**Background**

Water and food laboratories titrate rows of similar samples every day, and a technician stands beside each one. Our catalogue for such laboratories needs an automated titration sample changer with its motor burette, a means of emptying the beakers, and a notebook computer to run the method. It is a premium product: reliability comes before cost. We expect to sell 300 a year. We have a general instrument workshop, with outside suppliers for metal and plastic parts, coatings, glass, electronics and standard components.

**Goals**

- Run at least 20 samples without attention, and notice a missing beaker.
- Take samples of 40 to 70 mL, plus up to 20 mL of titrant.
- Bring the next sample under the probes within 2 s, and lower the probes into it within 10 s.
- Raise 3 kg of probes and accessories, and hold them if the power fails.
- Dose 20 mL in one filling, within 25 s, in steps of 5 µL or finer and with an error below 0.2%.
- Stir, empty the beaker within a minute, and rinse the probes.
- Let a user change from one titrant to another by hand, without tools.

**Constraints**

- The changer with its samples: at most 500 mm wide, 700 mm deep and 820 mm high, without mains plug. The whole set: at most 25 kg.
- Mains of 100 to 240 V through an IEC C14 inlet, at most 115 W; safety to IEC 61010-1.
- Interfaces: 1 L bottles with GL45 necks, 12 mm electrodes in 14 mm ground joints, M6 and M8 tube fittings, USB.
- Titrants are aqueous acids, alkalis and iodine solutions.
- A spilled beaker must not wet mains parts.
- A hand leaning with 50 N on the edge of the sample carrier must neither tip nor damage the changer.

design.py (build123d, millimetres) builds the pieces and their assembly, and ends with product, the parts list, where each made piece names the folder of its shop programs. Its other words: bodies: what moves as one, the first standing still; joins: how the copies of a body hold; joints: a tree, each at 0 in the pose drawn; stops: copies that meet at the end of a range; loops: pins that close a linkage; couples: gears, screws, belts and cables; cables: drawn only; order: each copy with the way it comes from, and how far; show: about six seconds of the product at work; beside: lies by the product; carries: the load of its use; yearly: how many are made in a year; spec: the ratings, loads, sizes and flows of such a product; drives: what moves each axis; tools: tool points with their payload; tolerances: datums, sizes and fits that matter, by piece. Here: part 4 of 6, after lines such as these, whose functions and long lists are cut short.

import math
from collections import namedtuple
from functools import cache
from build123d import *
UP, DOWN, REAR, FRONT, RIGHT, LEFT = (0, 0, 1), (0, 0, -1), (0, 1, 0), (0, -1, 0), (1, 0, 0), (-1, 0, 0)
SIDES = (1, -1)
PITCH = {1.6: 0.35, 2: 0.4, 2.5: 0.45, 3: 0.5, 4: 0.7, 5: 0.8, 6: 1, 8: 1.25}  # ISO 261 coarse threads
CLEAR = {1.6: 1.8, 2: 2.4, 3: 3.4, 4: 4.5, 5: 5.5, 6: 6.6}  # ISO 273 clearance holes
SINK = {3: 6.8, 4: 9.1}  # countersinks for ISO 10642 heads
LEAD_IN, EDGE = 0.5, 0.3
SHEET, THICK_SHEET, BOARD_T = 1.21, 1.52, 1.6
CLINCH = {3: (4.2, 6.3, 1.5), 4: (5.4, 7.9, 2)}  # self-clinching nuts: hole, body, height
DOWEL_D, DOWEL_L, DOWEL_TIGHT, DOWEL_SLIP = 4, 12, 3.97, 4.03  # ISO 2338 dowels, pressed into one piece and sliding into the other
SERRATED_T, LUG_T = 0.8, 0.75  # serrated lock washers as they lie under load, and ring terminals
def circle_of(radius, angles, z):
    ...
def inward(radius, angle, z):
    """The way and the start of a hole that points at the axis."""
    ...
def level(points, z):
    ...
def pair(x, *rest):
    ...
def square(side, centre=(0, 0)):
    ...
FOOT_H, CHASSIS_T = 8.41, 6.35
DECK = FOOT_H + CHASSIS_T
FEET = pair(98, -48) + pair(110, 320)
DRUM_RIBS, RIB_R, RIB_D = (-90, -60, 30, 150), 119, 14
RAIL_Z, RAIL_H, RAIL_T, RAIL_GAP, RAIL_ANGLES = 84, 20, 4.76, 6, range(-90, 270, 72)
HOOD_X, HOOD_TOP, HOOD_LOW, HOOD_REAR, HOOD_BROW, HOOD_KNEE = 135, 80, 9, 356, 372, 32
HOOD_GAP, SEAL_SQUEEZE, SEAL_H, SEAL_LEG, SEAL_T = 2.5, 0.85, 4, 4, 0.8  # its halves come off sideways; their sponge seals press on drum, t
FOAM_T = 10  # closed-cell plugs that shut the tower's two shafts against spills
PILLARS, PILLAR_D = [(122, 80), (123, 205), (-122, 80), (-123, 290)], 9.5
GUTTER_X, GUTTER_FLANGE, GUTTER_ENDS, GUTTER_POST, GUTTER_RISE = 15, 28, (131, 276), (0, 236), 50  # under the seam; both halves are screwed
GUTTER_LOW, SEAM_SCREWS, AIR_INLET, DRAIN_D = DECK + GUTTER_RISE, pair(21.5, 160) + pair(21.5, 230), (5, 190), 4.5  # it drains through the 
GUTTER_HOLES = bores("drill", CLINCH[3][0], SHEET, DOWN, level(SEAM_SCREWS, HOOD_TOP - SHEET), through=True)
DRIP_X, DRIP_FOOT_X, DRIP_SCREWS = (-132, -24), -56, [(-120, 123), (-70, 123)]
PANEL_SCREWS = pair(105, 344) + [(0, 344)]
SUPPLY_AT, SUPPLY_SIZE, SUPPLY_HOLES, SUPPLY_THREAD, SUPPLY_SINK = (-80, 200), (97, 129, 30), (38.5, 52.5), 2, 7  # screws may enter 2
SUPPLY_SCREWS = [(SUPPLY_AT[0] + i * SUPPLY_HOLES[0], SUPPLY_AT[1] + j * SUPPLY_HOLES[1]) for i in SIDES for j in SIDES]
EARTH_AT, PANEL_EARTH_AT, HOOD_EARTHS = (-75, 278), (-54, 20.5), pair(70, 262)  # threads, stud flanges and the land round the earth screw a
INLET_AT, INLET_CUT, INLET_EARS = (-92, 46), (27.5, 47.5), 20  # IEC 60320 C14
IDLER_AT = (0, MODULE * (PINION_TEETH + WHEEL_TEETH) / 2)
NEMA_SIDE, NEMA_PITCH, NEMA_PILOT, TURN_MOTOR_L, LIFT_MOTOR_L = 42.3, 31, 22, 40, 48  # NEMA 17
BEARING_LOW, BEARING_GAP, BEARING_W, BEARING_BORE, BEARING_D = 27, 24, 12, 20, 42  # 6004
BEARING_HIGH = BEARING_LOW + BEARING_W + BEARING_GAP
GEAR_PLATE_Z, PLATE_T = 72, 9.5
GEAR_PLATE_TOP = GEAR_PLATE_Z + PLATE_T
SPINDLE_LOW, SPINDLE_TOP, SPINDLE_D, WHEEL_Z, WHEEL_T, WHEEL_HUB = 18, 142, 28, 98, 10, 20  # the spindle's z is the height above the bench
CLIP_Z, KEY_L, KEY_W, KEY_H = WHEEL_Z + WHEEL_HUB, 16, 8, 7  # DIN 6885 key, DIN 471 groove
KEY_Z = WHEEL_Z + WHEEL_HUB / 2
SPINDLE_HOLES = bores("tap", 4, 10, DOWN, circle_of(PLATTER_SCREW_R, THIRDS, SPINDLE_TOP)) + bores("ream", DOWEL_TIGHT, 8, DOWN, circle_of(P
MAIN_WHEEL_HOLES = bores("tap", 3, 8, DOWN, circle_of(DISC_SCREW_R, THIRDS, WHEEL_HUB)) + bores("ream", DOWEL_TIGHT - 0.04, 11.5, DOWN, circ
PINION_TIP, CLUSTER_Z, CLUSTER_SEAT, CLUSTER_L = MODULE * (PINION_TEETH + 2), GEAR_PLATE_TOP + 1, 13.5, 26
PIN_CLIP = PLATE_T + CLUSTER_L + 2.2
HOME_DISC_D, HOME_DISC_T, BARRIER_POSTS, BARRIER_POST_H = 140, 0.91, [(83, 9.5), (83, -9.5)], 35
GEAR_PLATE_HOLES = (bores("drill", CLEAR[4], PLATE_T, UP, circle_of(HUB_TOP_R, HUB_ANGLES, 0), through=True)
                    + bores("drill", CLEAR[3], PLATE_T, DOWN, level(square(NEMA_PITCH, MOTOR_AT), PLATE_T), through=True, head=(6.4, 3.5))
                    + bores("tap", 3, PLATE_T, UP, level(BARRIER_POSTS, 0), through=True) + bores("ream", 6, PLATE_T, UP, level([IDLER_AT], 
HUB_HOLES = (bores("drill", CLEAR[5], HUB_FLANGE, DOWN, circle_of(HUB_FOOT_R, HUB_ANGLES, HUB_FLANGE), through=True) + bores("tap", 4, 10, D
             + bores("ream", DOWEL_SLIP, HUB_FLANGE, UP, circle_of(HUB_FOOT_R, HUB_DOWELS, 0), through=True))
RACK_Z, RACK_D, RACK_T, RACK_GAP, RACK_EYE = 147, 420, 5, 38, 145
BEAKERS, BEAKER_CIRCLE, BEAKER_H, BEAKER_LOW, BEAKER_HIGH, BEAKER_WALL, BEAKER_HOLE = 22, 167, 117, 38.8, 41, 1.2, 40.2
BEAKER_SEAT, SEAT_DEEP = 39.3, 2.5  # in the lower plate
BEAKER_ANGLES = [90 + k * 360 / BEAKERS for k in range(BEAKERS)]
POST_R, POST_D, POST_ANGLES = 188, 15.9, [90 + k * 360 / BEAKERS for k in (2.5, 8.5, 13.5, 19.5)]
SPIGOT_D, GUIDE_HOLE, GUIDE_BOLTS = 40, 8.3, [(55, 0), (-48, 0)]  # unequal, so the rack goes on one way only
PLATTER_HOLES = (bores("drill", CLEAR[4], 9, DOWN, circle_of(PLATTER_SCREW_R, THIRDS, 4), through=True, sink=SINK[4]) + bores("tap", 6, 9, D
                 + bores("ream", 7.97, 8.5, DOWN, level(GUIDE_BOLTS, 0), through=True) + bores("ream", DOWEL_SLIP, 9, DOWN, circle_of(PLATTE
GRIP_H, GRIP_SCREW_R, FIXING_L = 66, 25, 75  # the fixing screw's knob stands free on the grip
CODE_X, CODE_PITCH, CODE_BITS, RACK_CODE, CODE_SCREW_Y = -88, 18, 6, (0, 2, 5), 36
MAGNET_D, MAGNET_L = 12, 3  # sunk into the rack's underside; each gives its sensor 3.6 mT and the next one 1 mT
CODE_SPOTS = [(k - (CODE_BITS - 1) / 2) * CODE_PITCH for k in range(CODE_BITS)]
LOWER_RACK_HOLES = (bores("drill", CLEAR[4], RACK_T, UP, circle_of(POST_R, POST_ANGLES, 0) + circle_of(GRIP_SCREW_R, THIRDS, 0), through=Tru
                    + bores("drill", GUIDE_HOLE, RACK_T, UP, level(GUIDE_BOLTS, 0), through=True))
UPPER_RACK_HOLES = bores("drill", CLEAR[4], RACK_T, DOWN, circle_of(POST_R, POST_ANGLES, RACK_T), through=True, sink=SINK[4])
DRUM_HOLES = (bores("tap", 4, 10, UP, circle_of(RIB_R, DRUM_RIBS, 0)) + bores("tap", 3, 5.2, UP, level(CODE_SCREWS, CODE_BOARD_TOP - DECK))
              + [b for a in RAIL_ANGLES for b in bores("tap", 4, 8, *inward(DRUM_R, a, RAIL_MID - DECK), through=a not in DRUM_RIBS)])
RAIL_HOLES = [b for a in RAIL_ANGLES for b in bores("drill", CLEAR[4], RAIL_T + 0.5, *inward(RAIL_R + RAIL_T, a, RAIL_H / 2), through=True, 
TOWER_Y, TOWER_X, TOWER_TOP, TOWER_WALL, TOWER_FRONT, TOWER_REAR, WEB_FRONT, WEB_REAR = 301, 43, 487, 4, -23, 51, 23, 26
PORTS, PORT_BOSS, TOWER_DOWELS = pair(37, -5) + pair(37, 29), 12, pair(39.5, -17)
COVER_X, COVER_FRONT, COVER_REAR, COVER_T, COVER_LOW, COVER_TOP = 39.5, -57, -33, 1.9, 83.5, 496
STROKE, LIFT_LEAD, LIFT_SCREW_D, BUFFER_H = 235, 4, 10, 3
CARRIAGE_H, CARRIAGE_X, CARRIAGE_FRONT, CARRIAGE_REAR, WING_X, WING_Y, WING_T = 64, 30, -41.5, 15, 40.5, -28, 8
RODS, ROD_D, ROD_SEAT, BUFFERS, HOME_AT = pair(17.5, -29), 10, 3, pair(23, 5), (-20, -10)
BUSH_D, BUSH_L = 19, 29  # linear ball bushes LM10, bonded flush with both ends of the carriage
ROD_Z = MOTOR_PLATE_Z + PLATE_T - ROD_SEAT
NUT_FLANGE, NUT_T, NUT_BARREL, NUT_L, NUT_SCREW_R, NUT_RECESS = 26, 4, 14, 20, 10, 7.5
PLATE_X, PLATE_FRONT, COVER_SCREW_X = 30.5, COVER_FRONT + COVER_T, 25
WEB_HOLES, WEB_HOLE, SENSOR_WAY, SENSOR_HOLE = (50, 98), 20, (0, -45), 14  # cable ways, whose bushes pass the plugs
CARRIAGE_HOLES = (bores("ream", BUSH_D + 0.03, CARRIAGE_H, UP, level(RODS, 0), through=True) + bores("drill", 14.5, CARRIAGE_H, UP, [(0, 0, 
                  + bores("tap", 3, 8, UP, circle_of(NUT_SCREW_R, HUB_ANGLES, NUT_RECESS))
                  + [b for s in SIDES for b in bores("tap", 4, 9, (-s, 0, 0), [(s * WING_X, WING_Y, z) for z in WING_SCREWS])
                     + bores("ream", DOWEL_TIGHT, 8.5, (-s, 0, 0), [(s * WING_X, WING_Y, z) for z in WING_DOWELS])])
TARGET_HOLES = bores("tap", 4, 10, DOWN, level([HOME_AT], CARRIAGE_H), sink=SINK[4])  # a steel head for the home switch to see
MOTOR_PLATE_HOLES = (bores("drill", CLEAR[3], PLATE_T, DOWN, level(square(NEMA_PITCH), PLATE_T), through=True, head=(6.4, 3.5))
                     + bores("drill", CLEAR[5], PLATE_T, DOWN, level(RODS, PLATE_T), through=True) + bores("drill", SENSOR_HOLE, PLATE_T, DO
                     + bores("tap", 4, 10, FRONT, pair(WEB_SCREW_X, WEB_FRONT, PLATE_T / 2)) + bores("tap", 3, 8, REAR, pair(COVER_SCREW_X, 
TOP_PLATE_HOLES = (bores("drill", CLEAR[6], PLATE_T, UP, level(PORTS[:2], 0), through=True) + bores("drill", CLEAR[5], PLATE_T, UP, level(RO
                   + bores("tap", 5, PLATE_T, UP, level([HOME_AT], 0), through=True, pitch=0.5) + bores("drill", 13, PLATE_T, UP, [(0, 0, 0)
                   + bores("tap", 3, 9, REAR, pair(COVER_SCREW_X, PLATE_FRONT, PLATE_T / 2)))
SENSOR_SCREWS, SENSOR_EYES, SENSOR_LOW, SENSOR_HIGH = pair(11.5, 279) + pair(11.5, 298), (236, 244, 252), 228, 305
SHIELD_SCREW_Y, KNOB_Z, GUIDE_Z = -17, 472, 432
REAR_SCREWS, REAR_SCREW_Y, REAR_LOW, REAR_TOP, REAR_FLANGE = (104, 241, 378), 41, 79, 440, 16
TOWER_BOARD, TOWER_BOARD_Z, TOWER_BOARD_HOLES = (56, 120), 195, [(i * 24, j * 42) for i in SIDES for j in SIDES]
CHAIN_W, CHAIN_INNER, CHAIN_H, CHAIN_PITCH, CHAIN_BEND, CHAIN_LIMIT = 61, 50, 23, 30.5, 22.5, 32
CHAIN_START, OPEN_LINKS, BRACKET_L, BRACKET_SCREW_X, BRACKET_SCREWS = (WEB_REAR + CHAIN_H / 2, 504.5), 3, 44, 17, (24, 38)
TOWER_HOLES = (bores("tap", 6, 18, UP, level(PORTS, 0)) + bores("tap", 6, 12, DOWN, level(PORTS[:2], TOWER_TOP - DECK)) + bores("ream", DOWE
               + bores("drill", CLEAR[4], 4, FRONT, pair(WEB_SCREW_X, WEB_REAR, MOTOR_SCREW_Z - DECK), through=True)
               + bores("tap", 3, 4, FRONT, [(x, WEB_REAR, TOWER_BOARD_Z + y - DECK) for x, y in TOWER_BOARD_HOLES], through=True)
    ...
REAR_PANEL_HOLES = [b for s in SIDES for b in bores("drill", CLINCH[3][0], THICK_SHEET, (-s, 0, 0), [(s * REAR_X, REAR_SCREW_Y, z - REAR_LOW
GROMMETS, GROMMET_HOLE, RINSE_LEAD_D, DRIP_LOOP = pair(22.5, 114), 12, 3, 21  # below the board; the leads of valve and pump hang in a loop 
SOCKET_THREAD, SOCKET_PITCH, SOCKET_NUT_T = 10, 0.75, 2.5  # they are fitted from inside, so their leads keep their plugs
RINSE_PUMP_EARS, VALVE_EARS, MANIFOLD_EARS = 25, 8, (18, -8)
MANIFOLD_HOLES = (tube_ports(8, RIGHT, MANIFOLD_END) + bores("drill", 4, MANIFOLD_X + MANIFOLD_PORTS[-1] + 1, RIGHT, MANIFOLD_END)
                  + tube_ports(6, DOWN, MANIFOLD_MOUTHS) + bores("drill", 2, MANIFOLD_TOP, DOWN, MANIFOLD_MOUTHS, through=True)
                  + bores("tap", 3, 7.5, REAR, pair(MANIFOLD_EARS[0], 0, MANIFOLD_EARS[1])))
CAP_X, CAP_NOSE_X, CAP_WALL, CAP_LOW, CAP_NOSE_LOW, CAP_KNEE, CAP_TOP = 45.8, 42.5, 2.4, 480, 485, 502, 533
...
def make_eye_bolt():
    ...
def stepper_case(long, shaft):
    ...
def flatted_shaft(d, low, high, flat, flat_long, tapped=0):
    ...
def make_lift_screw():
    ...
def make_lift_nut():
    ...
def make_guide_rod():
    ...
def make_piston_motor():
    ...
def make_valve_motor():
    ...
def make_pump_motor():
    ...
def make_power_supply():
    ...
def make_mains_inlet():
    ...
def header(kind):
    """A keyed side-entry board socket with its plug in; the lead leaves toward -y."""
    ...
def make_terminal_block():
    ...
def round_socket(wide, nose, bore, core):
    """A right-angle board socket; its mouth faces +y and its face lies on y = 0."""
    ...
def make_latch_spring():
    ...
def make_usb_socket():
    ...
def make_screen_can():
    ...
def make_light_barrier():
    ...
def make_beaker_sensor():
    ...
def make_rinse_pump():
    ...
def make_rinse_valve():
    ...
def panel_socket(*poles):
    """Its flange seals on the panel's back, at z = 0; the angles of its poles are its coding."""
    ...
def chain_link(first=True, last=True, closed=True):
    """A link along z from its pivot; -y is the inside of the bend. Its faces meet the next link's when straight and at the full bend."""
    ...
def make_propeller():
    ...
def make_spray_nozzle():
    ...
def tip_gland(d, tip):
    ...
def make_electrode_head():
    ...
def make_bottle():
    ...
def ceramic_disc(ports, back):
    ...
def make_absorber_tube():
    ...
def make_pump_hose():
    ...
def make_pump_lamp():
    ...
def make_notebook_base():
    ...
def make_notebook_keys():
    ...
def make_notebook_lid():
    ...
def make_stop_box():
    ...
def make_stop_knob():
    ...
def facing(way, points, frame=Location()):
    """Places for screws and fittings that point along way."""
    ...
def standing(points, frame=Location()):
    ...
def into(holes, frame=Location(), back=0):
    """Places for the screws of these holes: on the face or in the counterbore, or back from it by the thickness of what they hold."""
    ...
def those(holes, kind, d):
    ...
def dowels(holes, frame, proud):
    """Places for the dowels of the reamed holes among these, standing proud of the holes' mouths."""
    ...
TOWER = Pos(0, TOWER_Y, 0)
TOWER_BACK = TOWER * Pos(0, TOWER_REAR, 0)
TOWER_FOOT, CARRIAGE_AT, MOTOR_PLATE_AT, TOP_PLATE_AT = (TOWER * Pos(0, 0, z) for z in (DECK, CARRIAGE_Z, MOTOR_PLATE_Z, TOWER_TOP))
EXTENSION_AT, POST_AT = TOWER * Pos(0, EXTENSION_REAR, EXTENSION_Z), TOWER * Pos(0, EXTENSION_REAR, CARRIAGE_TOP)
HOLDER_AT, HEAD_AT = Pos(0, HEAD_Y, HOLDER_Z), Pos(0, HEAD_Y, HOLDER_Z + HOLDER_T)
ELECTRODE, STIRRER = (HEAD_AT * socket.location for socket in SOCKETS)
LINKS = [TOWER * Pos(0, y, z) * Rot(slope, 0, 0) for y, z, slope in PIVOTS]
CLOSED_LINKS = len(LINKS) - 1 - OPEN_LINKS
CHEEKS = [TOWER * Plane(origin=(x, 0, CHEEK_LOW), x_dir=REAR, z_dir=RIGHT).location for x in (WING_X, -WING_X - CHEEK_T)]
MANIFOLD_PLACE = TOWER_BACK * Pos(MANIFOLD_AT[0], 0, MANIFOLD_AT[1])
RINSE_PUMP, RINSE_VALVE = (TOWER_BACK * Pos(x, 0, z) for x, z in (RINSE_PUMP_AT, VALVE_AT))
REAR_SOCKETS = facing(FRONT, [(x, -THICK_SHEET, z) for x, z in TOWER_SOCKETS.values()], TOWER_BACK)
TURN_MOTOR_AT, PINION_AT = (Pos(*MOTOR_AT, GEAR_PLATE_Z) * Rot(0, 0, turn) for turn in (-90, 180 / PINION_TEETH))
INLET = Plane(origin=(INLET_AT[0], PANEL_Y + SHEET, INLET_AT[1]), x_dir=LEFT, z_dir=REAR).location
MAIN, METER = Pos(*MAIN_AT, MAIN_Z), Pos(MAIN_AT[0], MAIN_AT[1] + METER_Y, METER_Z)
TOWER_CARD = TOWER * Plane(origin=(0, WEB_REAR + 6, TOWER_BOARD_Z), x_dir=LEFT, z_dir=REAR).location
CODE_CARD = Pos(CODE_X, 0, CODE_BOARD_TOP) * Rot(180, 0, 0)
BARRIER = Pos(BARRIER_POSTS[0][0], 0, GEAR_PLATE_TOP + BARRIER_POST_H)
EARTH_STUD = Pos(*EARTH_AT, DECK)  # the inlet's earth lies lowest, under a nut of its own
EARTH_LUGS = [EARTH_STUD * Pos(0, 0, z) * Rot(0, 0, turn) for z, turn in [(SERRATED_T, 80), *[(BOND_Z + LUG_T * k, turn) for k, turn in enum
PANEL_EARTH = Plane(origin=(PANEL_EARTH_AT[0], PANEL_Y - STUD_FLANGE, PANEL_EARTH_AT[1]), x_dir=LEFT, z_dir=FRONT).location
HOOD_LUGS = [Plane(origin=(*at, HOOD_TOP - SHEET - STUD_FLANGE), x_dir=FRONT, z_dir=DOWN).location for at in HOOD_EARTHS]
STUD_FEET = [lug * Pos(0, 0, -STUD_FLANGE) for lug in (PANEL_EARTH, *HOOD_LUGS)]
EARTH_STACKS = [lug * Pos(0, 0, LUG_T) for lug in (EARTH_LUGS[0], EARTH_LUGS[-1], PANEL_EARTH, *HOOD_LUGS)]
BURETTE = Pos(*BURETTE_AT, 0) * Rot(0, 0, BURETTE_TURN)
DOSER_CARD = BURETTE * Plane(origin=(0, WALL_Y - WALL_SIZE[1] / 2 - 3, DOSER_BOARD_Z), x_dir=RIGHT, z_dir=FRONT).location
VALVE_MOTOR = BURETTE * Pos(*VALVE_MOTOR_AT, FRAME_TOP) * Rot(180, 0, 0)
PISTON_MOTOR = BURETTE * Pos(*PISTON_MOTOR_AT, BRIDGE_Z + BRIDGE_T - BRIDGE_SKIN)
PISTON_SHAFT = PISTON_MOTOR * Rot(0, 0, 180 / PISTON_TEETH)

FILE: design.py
WALL_AT, BRIDGE_AT = BURETTE * Pos(0, WALL_Y, FRAME_TOP), BURETTE * Pos(0, 0, BRIDGE_Z)
DOSE_PORT, SPARE_PORT = (facing(*inward(RING_R, a, PORT_Z), BURETTE)[0] for a in (DOSE_ANGLE, SPARE_ANGLE))
FILL_PORT = facing(UP, circle_of(PORT_R, [FILL_ANGLE], SPIGOT_Z), BURETTE)[0]
VENT_PORT = BURETTE * Plane(origin=(0, -RING_R, PORT_Z), x_dir=RIGHT, z_dir=FRONT).location
CROSS_PINS = [facing(*inward(TUBE_D / 2 - 0.3, a, CROSS_PIN_Z), BURETTE)[0] for a in CROSS_PIN_ANGLES]
INSERTS = into(INSERT_HOLES, BURETTE)
LOCK_KEY = BURETTE * Plane(origin=(0, -LOCK_FLOOR, LOCK_Z), x_dir=RIGHT, z_dir=FRONT).location
CATCH = BURETTE * Rot(0, 0, CATCH_ANGLE) * Pos(DETENT_R, 0, FRAME_LOW)
GUARD_AT = BRIDGE_AT * Pos(0, 0, BRIDGE_T)
INDEX_SWITCH = BURETTE * Pos(INDEX_R, 0, FRAME_Z + 0.2)
PISTON_SWITCH = facing(REAR, [(0, -ROD_AF / 2 - 0.7, PISTON_HOME_Z)], BURETTE)[0]
DETENTS = facing(UP, circle_of(DETENT_R, DETENT_ANGLES, FRAME_LOW), BURETTE)
BALL_RISE = math.sqrt(DETENT_BALL**2 - DETENT_HOLE**2) / 2  # of the ball's centre over its hole's rim
PUMP = Pos(*PUMP_AT, 0)
HOOK_PINS = [facing((s, 0, 0), [(s * SKIN_X, *HOOK_AT)], PUMP)[0] for s in SIDES]
PUMP_HEAD = PUMP * Plane(origin=(ROTOR_AT[0], 0, ROTOR_AT[1]), x_dir=RIGHT, z_dir=FRONT).location
ROTOR_PLACE, PUMP_MOTOR = PUMP_HEAD * Pos(0, 0, ROTOR_BACK), PUMP_HEAD * Pos(0, 0, -PUMP_T - PUMP_PLATE_T)
ROLLERS = standing(circle_of(ROLLER_R, ROLLER_ANGLES, ROTOR_DISC + 0.2), ROTOR_PLACE)
SWING_BOLT = PUMP_HEAD * Pos(*BOLT_PIVOT, -BOLT_Y)
CLAMP = PUMP_HEAD * Pos(SHOE[3][0], BOLT_PIVOT[1], -BOLT_Y) * Rot(0, -90, 0)
HOSE_ENDS = facing(LEFT, [(HOSE_BLOCK[1], side * HOSE_R, -HOSE_Y) for side in SIDES], PUMP_HEAD)
PUMP_LAMP = PUMP * Plane(origin=(PUMP_LAMP_AT[0], 0, PUMP_LAMP_AT[1]), x_dir=RIGHT, z_dir=FRONT).location
CORD_BUSHES = [BURETTE * Plane(origin=(0, CORD_SEAT, CORD_Z), x_dir=LEFT, z_dir=REAR).location, PUMP * Plane(origin=(PUMP_CORD_AT[0], PUMP_DEEP, PUMP_CORD_AT[1]), x_dir=LEFT, z_dir=REAR).location]
COMPUTER = Pos(*NOTEBOOK_AT, 0) * Rot(0, 0, NOTEBOOK_TURN)
LID = COMPUTER * Pos(0, NOTEBOOK[1] / 2 - 9, NOTEBOOK[2] + 5.4) * Rot(90 - LID_TILT, 0, 0)
MANIFOLD_OUTLETS = into(those(MANIFOLD_HOLES, "tap", 6), MANIFOLD_PLACE)
MANIFOLD_INLET = into(those(MANIFOLD_HOLES, "tap", 8), MANIFOLD_PLACE)[0]
NOZZLES = into(those(NOZZLE_HOLES, "tap", 6), HEAD_AT, -2 * NOZZLE_SEAT)
DOSING_PORT, SUCTION_PORT = standing(level([DOSING_AT, SUCTION_AT], HEAD_FLANGE), HEAD_AT)


def behind(holes, frame):
    """Places for clinch nuts, on the far side of these holes."""
    return [facing(-Vector(h.way), [Vector(h.at) + Vector(h.way) * h.depth], frame)[0] for h in holes]


SMALL_CLINCHES = behind(REAR_PANEL_HOLES, TOWER * Pos(0, 0, REAR_LOW)) + behind(PUMP_CHASSIS_HOLES, PUMP) + behind(GUTTER_HOLES, Location())
BIG_CLINCHES = behind(those(TOWER_HOLES, "drill", CLINCH[4][0]), TOWER_FOOT) + behind(CHAIN_POST_HOLES, POST_AT)
DOWELS = {  # by the piece that they are pressed into
    "Chassis dowel": ("Chassis-1", standing(CHASSIS_PINS[::2], Pos(0, 0, FOOT_H))), "Diamond pin": ("Chassis-1", standing(CHASSIS_PINS[1::2], Pos(0, 0, FOOT_H))),
    "Spindle dowel": ("Spindle-1", dowels(SPINDLE_HOLES, Location(), 6)), "Wheel dowel": ("Main wheel-1", dowels(MAIN_WHEEL_HOLES, Pos(0, 0, WHEEL_Z), 2)),
    "Carriage dowel": ("Carriage-1", dowels(CARRIAGE_HOLES, CARRIAGE_AT, CHEEK_T)), "Extension dowel": ("Head extension-1", dowels(EXTENSION_HOLES, EXTENSION_AT, CHEEK_T)),
}
BOARDS = {"Main board": (MAIN, MAIN_HEADERS), "Measuring board": (METER, METER_HEADERS), "Tower board": (TOWER_CARD, TOWER_HEADERS), "Code board": (CODE_CARD, CODE_HEADERS),
          "Burette board": (DOSER_CARD, DOSER_HEADERS)}


def plug(board, name):
    place, headers = BOARDS[board]
    return place * Pos(*headers[name][2:4], BOARD_T) * Rot(0, 0, headers[name][4])


def plugs(kind):
    return [(board, name) for board, (_, headers) in BOARDS.items() for name, socket in headers.items() if socket[1] == kind]


def board_sockets(kind):
    return [plug(*place) * header(kind) for place in plugs(kind)]


# Set screws, studs, plungers, and the screws in metal on motors, gears, rotor, lift and chain, go in with medium thread lock; it has cured before acrylic comes near.
SCREWS = {
    "Foot screw": ("ISO7380 M4x8", facing(UP, level(FEET, FOOT_H - 2.8))),
    "Supply screw": ("ISO10642 M3x8", facing(UP, level(SUPPLY_SCREWS, FOOT_H + (SUPPLY_SINK - SINK[3]) / 2))),
    "Earth screw": ("ISO7380 M4x20", facing(UP, level([EARTH_AT], FOOT_H))),
    "Hub screw": ("ISO4762 M5x12", into(those(HUB_HOLES, "drill", CLEAR[5]), Pos(0, 0, DECK))),
    "Gear plate screw": ("ISO4762 M4x16", into(those(HUB_HOLES, "tap", 4), Pos(0, 0, DECK), PLATE_T)),
    "Turntable motor screw": ("ISO4762 M3x10", into(those(GEAR_PLATE_HOLES, "drill", CLEAR[3]), Pos(0, 0, GEAR_PLATE_Z))),
    "Pinion set screw": ("ISO4026 M3x4", facing(FRONT, [(0, 6, PLATE_T + 3.5)], PINION_AT)),
    "Home disc screw": ("ISO7380 M3x8", into(those(MAIN_WHEEL_HOLES, "tap", 3), Pos(0, 0, WHEEL_Z), HOME_DISC_T)),
    "Barrier screw": ("ISO7380 M3x8", facing(DOWN, [(0, y, 3) for _, y in BARRIER_POSTS], BARRIER)),
    "Main board screw": ("ISO7380 M3x6", facing(DOWN, level(MAIN_HOLES[:2], BOARD_T), MAIN) + facing(DOWN, level(METER_HOLES, BOARD_T), METER)),
    "Code board screw": ("ISO7380 M3x6", into(those(DRUM_HOLES, "tap", 3), Pos(0, 0, DECK), BOARD_T)),
    "Inlet screw": ("ISO10642 M3x8", facing(DOWN, pair(INLET_EARS, 0, 3), INLET)),
    "Panel screw": ("ISO7380 M3x6", facing(UP, level(PANEL_SCREWS, FOOT_H - SHEET))),
    "Drum screw": ("ISO7380 M4x16", facing(UP, circle_of(RIB_R, DRUM_RIBS, FOOT_H - SERRATED_T))),
    "Hood screw": ("ISO7380 M4x16", facing(UP, level(PILLARS, FOOT_H))),
    "Drip cover screw": ("ISO7380 M3x6", facing(DOWN, level(DRIP_SCREWS, DECK + SHEET))),
    "Gutter screw": ("ISO7380 M3x6", facing(DOWN, level([GUTTER_POST], GUTTER_LOW + SHEET))),
    "Seam screw": ("ISO7380 M3x6", into(GUTTER_HOLES, back=SHEET)),
    "Rail screw": ("ISO10642 M4x16", into(RAIL_HOLES, Pos(0, 0, RAIL_Z))),
    "Platter screw": ("ISO10642 M4x16", into(those(PLATTER_HOLES, "drill", CLEAR[4]), Pos(0, 0, RACK_Z))),
    "Lower rack screw": ("ISO10642 M4x16", into([h for h in LOWER_RACK_HOLES if h.sink], Pos(0, 0, RACK_Z))),
    "Upper rack screw": ("ISO10642 M4x16", into(UPPER_RACK_HOLES, Pos(0, 0, RACK_Z + RACK_T + RACK_GAP))),
    "Tower screw": ("ISO4762 M6x20", facing(UP, level(PORTS, FOOT_H - SERRATED_T), TOWER)),
    "Lift motor screw": ("ISO4762 M3x10", into(those(MOTOR_PLATE_HOLES, "drill", CLEAR[3]), MOTOR_PLATE_AT)),
    "Lift nut screw": ("ISO4762 M3x10", into(those(CARRIAGE_HOLES, "tap", 3), CARRIAGE_AT, NUT_T)),
    "Home target": ("ISO10642 M4x8", into(TARGET_HOLES, CARRIAGE_AT)),
    "Lower rod screw": ("ISO4762 M5x14", facing(UP, level(RODS, 0), MOTOR_PLATE_AT)),
    "Upper rod screw": ("ISO4762 M5x14", facing(DOWN, level(RODS, PLATE_T), TOP_PLATE_AT)),
    "Top plate screw": ("ISO4762 M6x20", facing(DOWN, level(PORTS[:2], PLATE_T), TOP_PLATE_AT)),
    "Web screw": ("ISO7380 M4x12", into(those(TOWER_HOLES, "drill", CLEAR[4]), TOWER_FOOT)),
    "Tower board screw": ("ISO7380 M3x5", facing(DOWN, level(TOWER_BOARD_HOLES, BOARD_T), TOWER_CARD)),
    "Rear panel screw": ("ISO10642 M3x8", into(those(TOWER_HOLES, "drill", CLEAR[3]), TOWER_FOOT)),
    "Rinse screw": ("ISO7380 M3x5", facing(REAR, [(0, -THICK_SHEET, s * RINSE_PUMP_EARS) for s in SIDES], RINSE_PUMP) + facing(REAR, [(0, -THICK_SHEET, s * VALVE_EARS) for s in SIDES], RINSE_VALVE)),
    "Distributor screw": ("ISO7380 M3x8", into(those(MANIFOLD_HOLES, "tap", 3), MANIFOLD_PLACE, THICK_SHEET)),
    "Sensor screw": ("ISO7380 M3x6", facing(REAR, [(x, COVER_FRONT, z) for x, z in SENSOR_SCREWS], TOWER)),
    "Front cover screw": ("ISO7380 M3x8", into(those(MOTOR_PLATE_HOLES, "tap", 3), MOTOR_PLATE_AT, COVER_T)),
    "Cap screw": ("ISO7380 M3x12", into(those(TOP_PLATE_HOLES, "tap", 3), TOP_PLATE_AT, COVER_T + CAP_WALL)),
    "Guide screw": ("ISO10642 M4x20", [facing((-s, 0, 0), [(s * (SHIELD_R + 3), SHIELD_SCREW_Y, GUIDE_Z)], TOWER)[0] for s in SIDES]),
    "Fixed bracket screw": ("ISO7380 M4x8", facing(FRONT, [p for z in BRACKET_SCREWS for p in pair(BRACKET_SCREW_X, 2.5 - CHAIN_H / 2, -z)], LINKS[0])),
    "Moving bracket screw": ("ISO7380 M4x8", into(CHAIN_POST_HOLES, POST_AT, 2.5)),
    "Cheek screw": ("ISO7380 M4x12", into(those(CARRIAGE_HOLES, "tap", 4), CARRIAGE_AT, CHEEK_T) + into(those(EXTENSION_HOLES, "tap", 4)[2:], EXTENSION_AT, CHEEK_T)),
    "Holder screw": ("ISO4762 M5x30", into(those(EXTENSION_HOLES, "drill", CLEAR[5]), EXTENSION_AT)),
    "Post screw": ("ISO7380 M4x12", facing(DOWN, level(POST_SCREWS, POST_T), POST_AT)),
    "Head screw": ("ISO7380 M3x10", into(those(HEAD_HOLES, "drill", CLEAR[3]), HEAD_AT)),
    "Lower wall screw": ("ISO10642 M3x8", into(those(FRAME_HOLES, "drill", CLEAR[3]), BURETTE)),
    "Upper wall screw": ("ISO4762 M3x12", facing(DOWN, pair(WALL_SCREW_X, WALL_Y, BRIDGE_T), BRIDGE_AT)),
    "Valve motor screw": ("ISO4762 M1.6x5", into(those(FRAME_HOLES, "drill", CLEAR[1.6]), BURETTE)),
    "Piston motor screw": ("ISO4762 M1.6x4", facing(DOWN, [(0, s * N20_HOLES, BRIDGE_SKIN) for s in SIDES], PISTON_MOTOR)),

    "Gear set screw": ("ISO4026 M3x4", facing(FRONT, [(0, 5.6, DOSE_GEAR_Z + 12)], BURETTE)),
    "Burette board screw": ("ISO4762 M2x10", facing(DOWN, level(DOSER_HOLES, BOARD_T), DOSER_CARD)),
    "Guard screw": ("ISO4762 M2x6", facing(DOWN, level(GUARD_SCREWS, GUARD_EAR_T), GUARD_AT)),
    "Lock screw": ("ISO7380 M3x16", into(LOCK_HOLES, LOCK_KEY)),
    "Shell screw": ("ISO4762 M2x6", facing(DOWN, level(SHELL_SCREWS, SHELL_SEAT_Z), BURETTE)),
    "Pump motor screw": ("ISO10642 M3x10", into(those(PUMP_PLATE_HOLES, "drill", CLEAR[3]), PUMP_HEAD * Pos(0, 0, -PUMP_T))),
    "Hose block screw": ("ISO4762 M4x35", into(those(HOSE_BLOCK_HOLES, "drill", CLEAR[4]), PUMP_HEAD)),
    "Stop screw": ("ISO4762 M4x25", facing(DOWN, [(*SHOE_STOP, 15)], PUMP_HEAD)),
    "Rotor screw": ("ISO4762 M4x12", facing(DOWN, [(0, 0, ROTOR_L + 0.8)], ROTOR_PLACE)),
    "Rotor set screw": ("ISO4026 M4x6", into(those(ROTOR_HOLES, "tap", 4), ROTOR_PLACE, -1)),
    "Pump cover screw": ("ISO7380 M3x6", into(PUMP_TOP_HOLES, PUMP)),
}


def screws(name):
    return [place * screw(SCREWS[name][0]) for place in SCREWS[name][1]]


def copies(piece, places):
    return [place * piece for place in places]


if __name__ == "__main__":
    spindle_inner, spindle_outer = bearing_rings(BEARING_BORE, BEARING_D, BEARING_W)
    lift_inner, lift_outer = bearing_rings(6, 19, 6)
    dose_inner, dose_outer = bearing_rings(4, 13, 5)
    spindle_bearings = standing([(0, 0, BEARING_LOW), (0, 0, BEARING_HIGH)])
    spacer, dowel, small_serrated, big_serrated = ring(4.2, 8, 0, 6), pin(DOWEL_D, DOWEL_L), serrated_washer(4.3, 8), serrated_washer(6.4, 11)
    assembly = Compound(children=[
        Pos(0, 0, FOOT_H) * make_chassis(),  # Chassis-1
        *copies(dowel, DOWELS["Chassis dowel"][1]),  # Chassis dowel
        *copies(make_diamond_pin(), DOWELS["Diamond pin"][1]),  # Diamond pin
        *copies(turned([(4.3, 0), (20, 0), (17, -FOOT_H, 1), (9, -FOOT_H), (9, -2.8), (4.3, -2.8)]), standing(level(FEET, FOOT_H))),  # Foot
        Pos(0, 0, DECK) * make_drum(),  # Drum-1
        *copies(small_serrated, facing(UP, circle_of(RIB_R, DRUM_RIBS, FOOT_H))),  # Drum washer
        Pos(0, 0, RAIL_Z) * make_rail(),  # Rail-1
        *copies(spacer, into(those(DRUM_HOLES, "tap", 4)[len(DRUM_RIBS):], Pos(0, 0, DECK))),  # Rail spacer
        Location() * make_right_hood(),  # Right hood-1
        Location() * make_left_hood(),  # Left hood-1
        Location() * make_right_hood_seal(),  # Right hood seal-1
        Location() * make_left_hood_seal(),  # Left hood seal-1
        *copies(weld_stud(), facing(UP, level(PILLARS, HOOD_TOP - SHEET))),  # Hood stud
        *copies(weld_stud(), STUD_FEET),  # Earth stud
        *copies(big_serrated, STUD_FEET),  # Stud washer
        *copies(make_hood_pillar(), standing(level(PILLARS, DECK))),  # Hood pillar
        Pos(*GUTTER_POST, DECK) * standoff(GUTTER_RISE),  # Gutter standoff-1
        Location() * make_seam_gutter(),  # Seam gutter-1
        Location() * make_drip_cover(),  # Drip cover-1
        Location() * make_socket_panel(),  # Socket panel-1
        INLET * make_mains_inlet(),  # Mains inlet-1
        *copies(hex_nut(3, 5.5, 2.4), standing(pair(INLET_EARS, 0, -SHEET - 2.4), INLET)),  # Inlet nut
        Pos(*SUPPLY_AT, DECK) * make_power_supply(),  # Power supply-1
        *copies(make_ring_terminal(), [*EARTH_LUGS, PANEL_EARTH, *HOOD_LUGS]),  # Earth terminal
        *copies(small_serrated, [*EARTH_STACKS, EARTH_STUD]),  # Earth washer
        *copies(hex_nut(4, 7, 3.2), [place * Pos(0, 0, SERRATED_T) for place in EARTH_STACKS]),  # Earth nut
        *copies(standoff(MAIN_RISE), standing(level(MAIN_HOLES, -MAIN_RISE), MAIN)),  # Main standoff
        MAIN * make_main_board(),  # Main board-1
        MAIN * Pos(*POWER_TERMINAL, BOARD_T) * make_terminal_block(),  # Power terminal-1
        *copies(round_socket(14, 12, 9.8, 8), standing([(x, MAIN_BOARD[1] / 2, BOARD_T) for x in DIN_SOCKETS], MAIN)),  # Mini-DIN socket
        MAIN * Pos(USB_SOCKET, MAIN_BOARD[1] / 2, BOARD_T) * make_usb_socket(),  # USB socket-1
        *copies(standoff(METER_RISE), standing(level(MAIN_HOLES[2:], BOARD_T), MAIN)),  # Measuring standoff
        METER * make_measuring_board(),  # Measuring board-1
        *copies(round_socket(12, 9.6, 7, 3), standing([(x, METER_BOARD[1] / 2, BOARD_T) for x in PROBE_SOCKETS], METER)),  # Probe socket
        METER * Pos(0, SCREEN_Y, BOARD_T) * make_screen_can(),  # Screening can-1
        CODE_CARD * make_code_board(),  # Code board-1
        *board_sockets("PH2"),  # Two-way socket
        *board_sockets("PH3"),  # Three-way socket
        *board_sockets("PH4"),  # Four-way socket
        *board_sockets("PH5"),  # Five-way socket
        *board_sockets("PH8"),  # Eight-way socket
        *board_sockets("XH4"),  # Big four-way socket
        *board_sockets("SH3"),  # Small three-way socket
        *board_sockets("SH4"),  # Small four-way socket
        *board_sockets("SH5"),  # Small five-way socket
        *board_sockets("SH6"),  # Six-way socket
        *board_sockets("SH7"),  # Seven-way socket
        *board_sockets("SH8"),  # Small eight-way socket
        Pos(0, 0, DECK) * make_hub(),  # Hub-1
        Location() * make_spindle(),  # Spindle-1
        *copies(dowel, DOWELS["Spindle dowel"][1]),  # Spindle dowel
        *copies(spindle_inner, spindle_bearings),  # Spindle bearing inner
        *copies(spindle_outer, spindle_bearings),  # Spindle bearing outer
        Pos(0, 0, BEARING_LOW + BEARING_W) * make_inner_spacer(),  # Inner spacer-1
        Pos(0, 0, BEARING_LOW + BEARING_W) * make_outer_spacer(),  # Outer spacer-1
        Pos(0, 0, BEARING_LOW - 6) * make_locknut(),  # Spindle locknut-1
        Pos(0, 0, GEAR_PLATE_Z) * make_gear_plate(),  # Gear plate-1
        TURN_MOTOR_AT * stepper_case(TURN_MOTOR_L, 5),  # Turntable motor-1
        PINION_AT * flatted_shaft(5, -19.9, 24, 4.5, 15),  # Turntable motor shaft-1
        PINION_AT * Pos(0, 0, PLATE_T + 0.5) * make_motor_pinion(),  # Motor pinion-1
        Pos(*IDLER_AT, GEAR_PLATE_Z) * make_idler_pin(),  # Idler pin-1
        Pos(*IDLER_AT, CLUSTER_Z) * Rot(0, 0, -90) * make_idler_pinion(),  # Idler pinion-1
        Pos(*IDLER_AT, CLUSTER_Z) * make_idler_wheel(),  # Idler wheel-1
        *copies(flanged_bush(6, 8, 12), facing(UP, level([IDLER_AT], CLUSTER_Z)) + facing(DOWN, level([IDLER_AT], CLUSTER_Z + CLUSTER_L))),  # Idler bush
        Pos(*IDLER_AT, GEAR_PLATE_Z + PIN_CLIP + 0.05) * retaining_ring(5, 11, 0.7, 4),  # Idler clip-1
        Pos(SPINDLE_D / 2 - 4, 0, KEY_Z) * Rot(0, 90, 0) * make_key(),  # Wheel key-1
        Pos(0, 0, WHEEL_Z) * make_main_wheel(),  # Main wheel-1
        *copies(dowel, DOWELS["Wheel dowel"][1]),  # Wheel dowel
        Pos(0, 0, CLIP_Z + 0.05) * make_circlip(),  # Wheel circlip-1
        Pos(0, 0, CLIP_Z) * make_home_disc(),  # Home disc-1
        *copies(standoff(BARRIER_POST_H), standing(level(BARRIER_POSTS, GEAR_PLATE_TOP))),  # Barrier standoff
        BARRIER * make_light_barrier(),  # Light barrier-1
        Pos(0, 0, RACK_Z) * make_platter(),  # Platter-1
        *copies(pin(8, 16), standing(level(GUIDE_BOLTS, RACK_Z - 8))),  # Guide bolt
        Pos(0, 0, RACK_Z) * make_lower_rack_plate(),  # Lower rack plate-1
        *copies(make_rack_post(), standing(circle_of(POST_R, POST_ANGLES, RACK_Z + RACK_T))),  # Rack post
        Pos(0, 0, RACK_Z + RACK_T + RACK_GAP) * make_upper_rack_plate(),  # Upper rack plate-1
        Pos(0, 0, RACK_Z + RACK_T) * make_rack_grip(),  # Rack grip-1
        Pos(0, 0, RACK_Z + RACK_T + GRIP_H) * knurled_screw(6, FIXING_L, 24, 15),  # Rack fixing screw-1
        *copies(pin(MAGNET_D, MAGNET_L), standing([(CODE_X, CODE_SPOTS[k], RACK_Z + 0.1) for k in RACK_CODE])),  # Code magnet
        *copies(make_beaker(), standing(circle_of(BEAKER_CIRCLE, BEAKER_ANGLES, RACK_Z + RACK_T - SEAT_DEEP))),  # Beaker
        TOWER_FOOT * make_tower(),  # Tower-1
        *copies(big_serrated, facing(UP, level(PORTS, FOOT_H), TOWER)),  # Tower washer
        TOWER * Pos(0, 0, HOOD_TOP + SEAL_H - FOAM_T) * make_tower_floor(),  # Tower floor-1
        TOWER * Pos(0, 0, REAR_TOP - FOAM_T) * make_shaft_plug(),  # Shaft plug-1
        TOWER * Pos(0, 0, COVER_LOW) * make_front_cover(),  # Front cover-1
        TOWER * Pos(0, PLATE_FRONT, SENSOR_LOW) * make_beaker_sensor(),  # Beaker sensor-1
        TOWER * Pos(0, 0, REAR_LOW) * make_rear_panel(),  # Rear panel-1
        *copies(clinch_nut(3), SMALL_CLINCHES),  # Small clinch nut
        *copies(clinch_nut(4), BIG_CLINCHES),  # Big clinch nut
        *copies(standoff(6), standing(level(TOWER_BOARD_HOLES, -6), TOWER_CARD)),  # Tower standoff
        TOWER_CARD * make_tower_board(),  # Tower board-1
        RINSE_PUMP * make_rinse_pump(),  # Rinse pump-1
        RINSE_VALVE * make_rinse_valve(),  # Rinse valve-1
        MANIFOLD_PLACE * make_rinse_distributor(),  # Rinse distributor-1
        MANIFOLD_INLET * tube_nut(8, 3),  # Inlet tube nut-1
        *copies(tube_nut(6, 2), [*MANIFOLD_OUTLETS, DOSE_PORT, FILL_PORT]),  # Tube nut
        REAR_SOCKETS[0] * panel_socket(0, 90, 180),  # Tower socket-1
        REAR_SOCKETS[1] * panel_socket(55, 125, 195, 345),  # Pump socket-1
        REAR_SOCKETS[2] * panel_socket(20, 90, 160, 235, 305),  # Swing socket-1
        *copies(hex_nut(SOCKET_THREAD, 12, SOCKET_NUT_T), [place * Pos(0, 0, THICK_SHEET) for place in REAR_SOCKETS]),  # Tower socket nut
        *copies(make_grommet(), facing(FRONT, [(x, 0, z) for x, z in GROMMETS], TOWER_BACK)),  # Grommet
        *copies(make_cord_bush(), CORD_BUSHES),  # Cord bush
        *copies(cable_bush(WEB_HOLE, 6), facing(FRONT, [(0, WEB_REAR, z) for z in WEB_HOLES], TOWER)),  # Web bush
        MOTOR_PLATE_AT * Pos(*SENSOR_WAY, PLATE_T) * cable_bush(SENSOR_HOLE, 11),  # Sensor lead bush-1
        MOTOR_PLATE_AT * make_motor_plate(),  # Motor plate-1
        MOTOR_PLATE_AT * stepper_case(LIFT_MOTOR_L, LIFT_SCREW_D),  # Lift motor-1
        MOTOR_PLATE_AT * make_lift_screw(),  # Lift screw-1
        CARRIAGE_AT * Pos(0, 0, NUT_RECESS - NUT_T) * make_lift_nut(),  # Lift nut-1
        *copies(make_guide_rod(), standing(level(RODS, ROD_Z), TOWER)),  # Guide rod
        TOP_PLATE_AT * make_top_plate(),  # Top plate-1
        TOP_PLATE_AT * Pos(0, 0, 1) * lift_inner,  # Lift bearing inner-1
        TOP_PLATE_AT * Pos(0, 0, 1) * lift_outer,  # Lift bearing outer-1
        *copies(pad(10, BUFFER_H), standing(level(BUFFERS, 0), TOP_PLATE_AT) + facing(UP, level(BUFFERS, PLATE_T), MOTOR_PLATE_AT)),  # Buffer
        TOP_PLATE_AT * Pos(*HOME_AT, -2) * pin(5, 22),  # Home switch-1
        TOP_PLATE_AT * Pos(*HOME_AT, PLATE_T) * hex_nut(5, 8, 2.5),  # Home switch nut-1
        TOWER * make_tower_cap(),  # Tower cap-1
        Pos(0, SHIELD_Y, SHIELD_LOW) * make_shield(),  # Shield-1
        *copies(make_shield_guide(), [facing((-s, 0, 0), [(s * TOWER_X, SHIELD_SCREW_Y, GUIDE_Z)], TOWER)[0] for s in SIDES]),  # Shield guide
        *copies(spacer, [facing((-s, 0, 0), [(s * TOWER_X, SHIELD_SCREW_Y, KNOB_Z)], TOWER)[0] for s in SIDES]),  # Shield spacer
        *copies(knurled_screw(4, 16, 16, 15), [facing((-s, 0, 0), [(s * SHIELD_R, SHIELD_SCREW_Y, KNOB_Z)], TOWER)[0] for s in SIDES]),  # Shield knob
        CARRIAGE_AT * make_carriage(),  # Carriage-1
        *copies(ball_bush(), standing(level(RODS, 0) + level(RODS, CARRIAGE_H - BUSH_L), CARRIAGE_AT)),  # Carriage bush
        *copies(dowel, DOWELS["Carriage dowel"][1]),  # Carriage dowel
        *copies(make_lift_cheek(), CHEEKS),  # Lift cheek
        EXTENSION_AT * make_head_extension(),  # Head extension-1
        *copies(dowel, DOWELS["Extension dowel"][1]),  # Extension dowel
        HOLDER_AT * make_head_holder(),  # Head holder-1
        POST_AT * make_chain_post(),  # Chain post-1
        LINKS[0] * chain_link(first=False),  # Fixed chain bracket-1
        *copies(chain_link(), LINKS[:CLOSED_LINKS]),  # Chain link
        *copies(chain_link(closed=False), LINKS[CLOSED_LINKS:-1]),  # Open chain link
        LINKS[-1] * chain_link(last=False),  # Moving chain bracket-1
        HEAD_AT * make_titration_head(),  # Titration head-1
        *copies(turned([(12, -TAPER_L), (TAPER_D - TAPER_L / 10 + 0.04, -TAPER_L), (TAPER_D + 0.1, 0.6), (18, 0.6), (18, SLEEVE_FLANGE, 0.6), (12, SLEEVE_FLANGE)]), [ELECTRODE, STIRRER]),  # Taper sleeve
        ELECTRODE * turned([(0, -ELECTRODE_L), (12, -ELECTRODE_L, -4), (12, ELECTRODE_SHAFT - ELECTRODE_L), (0, ELECTRODE_SHAFT - ELECTRODE_L)]),  # Electrode-1
        ELECTRODE * make_electrode_head(),  # Electrode head-1
        STIRRER * turned([(0, -20), (4.1, -20), (4.1, -30), (12, -30, 1), (12, SLEEVE_FLANGE), (15, SLEEVE_FLANGE), (18, 76), (24, 86), (24, 128, 1.5), (0, 128)]),  # Stirrer-1
        STIRRER * Pos(0, 0, -42) * pin(4, 21.9),  # Stirrer shaft-1
        STIRRER * make_propeller(),  # Propeller-1
        *copies(make_spray_nozzle(), NOZZLES),  # Spray nozzle
        DOSING_PORT * tip_gland(6, DOSING_D),  # Dosing gland-1
        DOSING_PORT * ring(DOSING_D / 2, DOSING_D, -DOSING_L, TIP_TAIL),  # Dosing tip-1
        SUCTION_PORT * tip_gland(8, SUCTION_D),  # Suction gland-1
        SUCTION_PORT * ring(SUCTION_D / 2, SUCTION_D, -SUCTION_L, TIP_TAIL),  # Suction tip-1
        BURETTE * make_bottle(),  # Bottle-1
        BURETTE * make_neck_nut(),  # Neck nut-1
        BURETTE * Pos(0, 0, RING_Z - REBATE_DEEP / 2) * o_ring(NECK_SPIGOT, 2),  # Neck seal-1
        BURETTE * make_distributor(),  # Dosing distributor-1
        *copies(make_thread_insert(), INSERTS),  # Thread insert
        *copies(shoulder_screw(), INSERTS[:len(NUT_SCREW_ANGLES)]),  # Neck nut screw
        VENT_PORT * make_absorber_tube(),  # Absorber tube-1
        SPARE_PORT * tube_nut(6, 0, 3),  # Port stopper-1
        *copies(o_ring(2, 1), standing(circle_of(PORT_R, VALVE_PORTS, DISC_Z - PORT_SEAL[1] / 2) + circle_of(PORT_R, [DOSE_ANGLE], BASE_Z + 2 + PORT_SEAL[1] / 2), BURETTE)),  # Port seal
        *copies(pin(2, 6), standing(circle_of(DISC_PIN_R, DISC_PIN_ANGLES, DISC_Z - DISC_PIN_DEEP) + circle_of(DISC_PIN_R, DISC_PIN_ANGLES, BASE_Z + DISC_PIN_DEEP - 4), BURETTE)),  # Disc pin
        BURETTE * Pos(0, 0, DISC_Z) * ceramic_disc(VALVE_PORTS, 0),  # Distributor disc-1
        BURETTE * Pos(0, 0, DISC_Z + DISC_T) * ceramic_disc([DOSE_ANGLE], DISC_T),  # Valve disc-1
        BURETTE * make_cylinder_base(),  # Cylinder base-1
        BURETTE * Pos(0, 0, BASE_SEAL_Z) * o_ring(SEAL_GROOVE, 2),  # Cylinder seal-1
        BURETTE * ring(BORE, GLASS_D, GLASS_Z, GLASS_TOP),  # Glass cylinder-1
        BURETTE * make_centring_tube(),  # Centring tube-1

        *copies(spring_pin(2, 10), CROSS_PINS),  # Cross pin
        BURETTE * Pos(INDEX_R, 0, TUBE_TOP - 3.1) * pin(2, 3),  # Index magnet-1
        BURETTE * make_dosing_housing(),  # Dosing housing-1
        LOCK_KEY * make_lock_key(),  # Lock key-1
        BURETTE * ring(SPRING_BORE, TUBE_FLANGE, FLANGE_TOP, FLANGE_TOP + THRUST_T),  # Thrust washer-1
        *copies(ring(SPRING_BORE, TUBE_FLANGE, 0, SHIM_T), standing([(0, 0, SPRING_Z - SHIM_T), (0, 0, SPRING_Z + SPRING_H)], BURETTE)),  # Valve shim
        BURETTE * Pos(0, 0, SPRING_Z) * make_wave_washer(),  # Valve spring-1
        BURETTE * make_drive_frame(),  # Drive frame-1
        INDEX_SWITCH * pin(3, 10),  # Index switch-1
        *copies(shoulder_screw(), facing(UP, circle_of(STUD_R, STUD_ANGLES, FRAME_LOW), BURETTE)),  # Bayonet stud
        *copies(plunger_body(), DETENTS),  # Detent plunger
        *copies(Sphere(DETENT_BALL / 2), standing(circle_of(DETENT_R, DETENT_ANGLES, GLASS_TOP + BALL_RISE), BURETTE)),  # Detent ball
        CATCH * make_catch_body(),  # Index bolt body-1
        CATCH * make_catch_bolt(),  # Index bolt-1
        WALL_AT * make_drive_wall(),  # Drive wall-1
        PISTON_SWITCH * pin(3, 10),  # Piston switch-1
        BRIDGE_AT * make_drive_bridge(),  # Drive bridge-1
        BRIDGE_AT * dose_inner,  # Piston bearing inner-1
        BRIDGE_AT * dose_outer,  # Piston bearing outer-1
        BRIDGE_AT * make_piston_screw(),  # Piston screw-1
        BURETTE * Pos(0, 0, DOSE_GEAR_Z) * make_screw_gear(),  # Screw gear-1
        PISTON_MOTOR * Rot(0, 0, 90) * make_piston_motor(),  # Piston motor-1
        PISTON_SHAFT * flatted_shaft(N20_SHAFT, -5.9, 10, N20_FLAT, 9),  # Piston motor shaft-1
        PISTON_SHAFT * Pos(0, 0, 4.8) * make_piston_pinion(),  # Piston pinion-1
        GUARD_AT * make_gear_guard(),  # Gear guard-1
        VALVE_MOTOR * make_valve_motor(),  # Valve motor-1
        VALVE_MOTOR * flatted_shaft(N20_SHAFT, -5.9, 10, N20_FLAT, 8),  # Valve motor shaft-1
        VALVE_MOTOR * Pos(0, 0, 4.6) * make_valve_pinion(),  # Valve pinion-1
        BURETTE * Pos(0, 0, PUSH_ROD_Z) * make_push_rod(),  # Push rod-1
        facing(FRONT, [(0, 0.1 - ROD_AF / 2, PISTON_HOME_Z)], BURETTE)[0] * pin(3, 1),  # Home magnet-1
        BURETTE * Pos(0, 0, PUSH_ROD_Z + LATCH_Z) * make_latch_spring(),  # Latch spring-1
        BURETTE * Pos(0, 0, PISTON_Z) * make_piston(),  # Piston-1
        BURETTE * Pos(0, 0, PISTON_Z) * make_piston_core(),  # Piston core-1
        BURETTE * Pos(0, 0, PISTON_Z + LIP_Z) * o_ring(ENERGISER_D, 2),  # Piston ring-1
        *copies(ring(2.2, 4, 0, 3), standing(level(DOSER_HOLES, -3), DOSER_CARD)),  # Burette board spacer
        DOSER_CARD * make_burette_board(),  # Burette board-1
        BURETTE * make_drive_shell(),  # Drive shell-1
        PUMP * make_pump_chassis(),  # Pump chassis-1
        *copies(make_pump_brace(), [PUMP * SIDE.offset(x).location for x in (PUMP_X - 2 * PUMP_T, PUMP_T - PUMP_X)]),  # Pump brace
        *copies(pad(12, PUMP_LOW), standing(level(PUMP_FEET, PUMP_LOW), PUMP)),  # Pump foot
        PUMP * make_pump_cover_top(),  # Pump cover top-1
        *copies(make_pump_cover_side(), [PUMP * SIDE.offset(x).location for x in (SKIN_X, -SKIN_X - SKIN_T)]),  # Pump cover side
        *copies(pin(HOOK_D, HOOK_L), HOOK_PINS),  # Cover pin
        PUMP_LAMP * make_pump_lamp(),  # Pump lamp-1
        PUMP_HEAD * Pos(0, 0, -PUMP_T) * make_pump_plate(),  # Pump plate-1
        PUMP_MOTOR * make_pump_motor(),  # Pump motor-1
        PUMP_MOTOR * Rot(0, 0, ROTOR_SET_ANGLE - 90) * flatted_shaft(8, -14.9, PUMP_SHAFT, 7, 20, 4),  # Pump motor shaft-1
        ROTOR_PLACE * make_pump_rotor(),  # Pump rotor-1
        ROTOR_PLACE * Pos(0, 0, ROTOR_L) * ring(4.3, 9, 0, 0.8),  # Rotor washer-1
        *copies(pin(4, ROTOR_L), standing(circle_of(ROLLER_R, ROLLER_ANGLES, 0), ROTOR_PLACE)),  # Roller pin
        *copies(make_roller(), ROLLERS),  # Roller
        PUMP_HEAD * Pos(*SHOE_PIVOT, 0) * make_shoe_pin(),  # Shoe pin-1
        PUMP_HEAD * Pos(0, 0, SHOE_BACK) * make_pressure_shoe(),  # Pressure shoe-1
        PUMP_HEAD * Pos(*SHOE_PIVOT, SHOE_BACK + SHOE_T + 0.15) * retaining_ring(5, 11, 0.7, 4),  # Shoe clip-1
        PUMP_HEAD * Pos(*SHOE_STOP, 0) * ring(4.2, 8, 0, 15),  # Stop sleeve-1
        PUMP_HEAD * Pos(*BOLT_PIVOT, 0) * make_bolt_pin(),  # Bolt pin-1
        SWING_BOLT * make_eye_bolt(),  # Swing bolt-1
        SWING_BOLT * Pos(0, 0, 2.2) * retaining_ring(3.2, 7, 0.6, 2.6),  # Bolt clip-1
        CLAMP * make_clamp_nut(),  # Clamp nut-1
        PUMP_HEAD * make_hose_block(),  # Hose block-1
        PUMP_HEAD * Pos(0, 0, -HOSE_Y) * make_pump_hose(),  # Pump hose-1
        *copies(turned([(4, -12), (HOSE_BORE + 0.3, -12, LEAD_IN), (HOSE_BORE + 0.3, 0), (12, 0), (12, 2), (8, 2), (8, 7, LEAD_IN), (4, 7)]), HOSE_ENDS),  # Hose adapter
        COMPUTER * make_notebook_base(),  # Notebook base-1
        COMPUTER * Pos(0, 0, NOTEBOOK[2] - 1.5) * make_notebook_keys(),  # Notebook keys-1
        LID * make_notebook_lid(),  # Notebook lid-1
        LID * Pos(0, (LID_H + 3) / 2, -0.6) * Box(313.6, LID_H - 51.4, 0.8),  # Notebook screen-1
        Pos(*STOP_AT, 0) * make_stop_box(),  # Stop box-1
        Pos(*STOP_AT, STOP_BOX[1]) * make_stop_knob(),  # Stop knob-1
        *screws("Foot screw"),  # Foot screw
        *screws("Supply screw"),  # Supply screw
        *screws("Earth screw"),  # Earth screw
        *screws("Hub screw"),  # Hub screw
        *screws("Gear plate screw"),  # Gear plate screw
        *screws("Turntable motor screw"),  # Turntable motor screw
        *screws("Pinion set screw"),  # Pinion set screw
        *screws("Home disc screw"),  # Home disc screw
        *screws("Barrier screw"),  # Barrier screw
        *screws("Main board screw"),  # Main board screw
        *screws("Code board screw"),  # Code board screw
        *screws("Inlet screw"),  # Inlet screw
        *screws("Panel screw"),  # Panel screw
        *screws("Drum screw"),  # Drum screw
        *screws("Hood screw"),  # Hood screw
        *screws("Drip cover screw"),  # Drip cover screw
        *screws("Gutter screw"),  # Gutter screw
        *screws("Seam screw"),  # Seam screw
        *screws("Rail screw"),  # Rail screw
        *screws("Platter screw"),  # Platter screw
        *screws("Lower rack screw"),  # Lower rack screw
        *screws("Upper rack screw"),  # Upper rack screw
        *screws("Tower screw"),  # Tower screw
        *screws("Lift motor screw"),  # Lift motor screw
        *screws("Lift nut screw"),  # Lift nut screw
        *screws("Home target"),  # Home target
        *screws("Lower rod screw"),  # Lower rod screw
        *screws("Upper rod screw"),  # Upper rod screw
        *screws("Top plate screw"),  # Top plate screw
        *screws("Web screw"),  # Web screw
        *screws("Tower board screw"),  # Tower board screw
        *screws("Rear panel screw"),  # Rear panel screw
        *screws("Rinse screw"),  # Rinse screw
        *screws("Distributor screw"),  # Distributor screw
        *screws("Sensor screw"),  # Sensor screw
        *screws("Front cover screw"),  # Front cover screw
        *screws("Cap screw"),  # Cap screw
        *screws("Guide screw"),  # Guide screw
        *screws("Fixed bracket screw"),  # Fixed bracket screw
        *screws("Moving bracket screw"),  # Moving bracket screw
        *screws("Cheek screw"),  # Cheek screw
        *screws("Holder screw"),  # Holder screw
        *screws("Post screw"),  # Post screw
        *screws("Head screw"),  # Head screw
        *screws("Lower wall screw"),  # Lower wall screw
        *screws("Upper wall screw"),  # Upper wall screw
        *screws("Valve motor screw"),  # Valve motor screw
        *screws("Piston motor screw"),  # Piston motor screw
        *screws("Gear set screw"),  # Gear set screw
        *screws("Burette board screw"),  # Burette board screw
        *screws("Guard screw"),  # Guard screw
        *screws("Lock screw"),  # Lock screw
        *screws("Shell screw"),  # Shell screw
        *screws("Pump motor screw"),  # Pump motor screw
        *screws("Hose block screw"),  # Hose block screw
        *screws("Stop screw"),  # Stop screw
        *screws("Rotor screw"),  # Rotor screw
        *screws("Rotor set screw"),  # Rotor set screw
        *screws("Pump cover screw"),  # Pump cover screw
    ])


# ---- The product
def made(material, finish, **more):
    return {"material": material, "finish": finish, **more}


def bought(name, material, finish, grams, threads=(), **more):
    return {"bought": name, "material": material, "finish": finish, "grams": grams, **({"threads": list(threads)} if threads else {}), **more}


def male(d, start, end, pitch=None):
    return {"male": True, "d": d, "pitch": pitch or PITCH[d], "from": start, "to": end}


def female(d, start, end, pitch=None):
    return {**male(d, start, end, pitch), "male": False}


def tube_nut_of(name, d, grams):
    return bought(f"{name} M{d}, with a long nose", "PP", "white plastic", grams, [male(d, on_z(1), on_z(-2 * d))])


def on_z(z):
    return 0, 0, z


def standoff_of(high):
    return bought(f"male-female hexagon standoff M3 x {high} + 6, 5.5 across flats, brass", "brass", "brass", round(0.22 * high, 1),
                  [male(3, on_z(-0.75), on_z(-6)), female(3, on_z(high), on_z(high - standoff_thread(high)))])


def every(piece, count=None, first=1):
    return [f"{piece}-{k}" for k in range(first, first + (count or len({**SCREWS, **DOWELS}[piece][1])))]


def sockets_on(board):
    return [f"{name}-{k + 1}" for kind, name in PLUG_NAMES.items() for k, (owner, _) in enumerate(plugs(kind)) if owner == board]


ALU, ALU_SHEET, STEEL_SHEET, ACETAL, STAINLESS = "aluminium 6061-T6", "aluminium 5052-H32", "steel DC01", "acetal (POM)", "stainless steel 303"
WHITE, BLACK, RACK_GREY = "#dfe0e4 paint", "black anodised", "#c9c8c0 plastic"
NEMA_THREADS = [female(3, (x, y, 0), (x, y, -4.5)) for x, y in square(NEMA_PITCH)]
PISTON_THREADS, VALVE_THREADS = ([female(1.6, (x, 0, 0), (x, 0, -deep)) for x, _ in pair(apart, 0)] for apart, deep in ((N20_HOLES, 1.5), (VALVE_HOLES, 3)))
TURN_MOTOR, LIFT_MOTOR = "NEMA 17 stepper motor, 42 x 40, D shaft 5, 0.42 N m, 1.7 A, with socket", "lead screw stepper motor NEMA 17 x 48, 0.55 N m, 2 A, Tr10 x 4 P2, 322 long, with journal"
PISTON_GEAR_MOTOR, VALVE_GEAR_MOTOR = "N20 gear motor with encoder, 12 V, 200 rpm, 0.015 N m", "planetary gear motor 14 mm with encoder, 12 V, 30 rpm, 0.2 N m at 0.2 A, shaft in ball bearings, 60 N across it"
PUMP_GEAR_MOTOR, ROD_STIRRER = "planetary gear motor 36 mm, 16 V 12 W, 200 rpm, 0.35 N m, shaft in two ball bearings, 200 N across it", "rod stirrer with DC motor, 12 V 3 W, 180 to 3000 rpm"
PLUNGER, INDEX_BOLT = "ball plunger M5 x 12, slot, stainless, 6 to 12 N", "index plunger M6 with L lever, pin 4, travel 4, stainless, 3 to 10 N"
DOSING_TIP, SUCTION_TIP = "PTFE dosing tip 2 x 155 in a clamping gland M6", "PTFE suction tip 3.8 x 160 in a clamping gland M8"
CHAIN, LAPTOP, PROBE = "cable chain 50 x 17, pitch 30.5, least bend radius 55, with end brackets that bend one way", "14 inch notebook computer with battery", f"combined pH electrode 12 x {ELECTRODE_SHAFT}, plug head"
MADE = {
    "Chassis": made(ALU, WHITE), "Drum": made("aluminium A356", WHITE), "Rail": made(ALU_SHEET, BLACK), "Right hood": made(STEEL_SHEET, WHITE),
    "Left hood": made(STEEL_SHEET, WHITE), "Hood pillar": made(ALU, "aluminium"), "Socket panel": made(STEEL_SHEET, WHITE),
    **{board: made("FR4", "green plastic") for board in BOARDS},
    "Hub": made(ALU, "aluminium"), "Spindle": made(STAINLESS, "stainless steel"), "Inner spacer": made(STAINLESS, "stainless steel"), "Outer spacer": made(STAINLESS, "stainless steel"),
    "Gear plate": made(ALU, "aluminium"), "Motor pinion": made(STAINLESS, "stainless steel"), "Idler pin": made(STAINLESS, "ground steel"), "Idler pinion": made(STAINLESS, "stainless steel"),
    "Idler wheel": made(ACETAL, "white plastic"), "Main wheel": made(ACETAL, "white plastic"), "Home disc": made("stainless steel 304", "stainless steel"), "Platter": made(ALU, "aluminium"),
    "Lower rack plate": made("PVC", RACK_GREY), "Upper rack plate": made("PVC", RACK_GREY), "Rack post": made("PVC", "#a9a694 plastic"), "Rack grip": made("PP", "#0c8c86 plastic"),
    "Beaker": made("PP", "#ececf2 plastic"),
    "Tower": made("aluminium 6063-T6", WHITE), "Front cover": made(ALU_SHEET, WHITE), "Rear panel": made(STEEL_SHEET, WHITE), "Rinse distributor": made("PTFE", "white plastic"),
    "Motor plate": made(ALU, "aluminium"), "Top plate": made(ALU, "aluminium"), "Tower cap": made("ABS", "#1a9fa3 plastic"), "Shield": made("acrylic", "#0a9678 clear"),
    "Shield guide": made(ACETAL, "black plastic"), "Carriage": made(ALU, BLACK), "Lift cheek": made(ALU, BLACK), "Head extension": made(ALU, BLACK), "Head holder": made(ALU, BLACK),
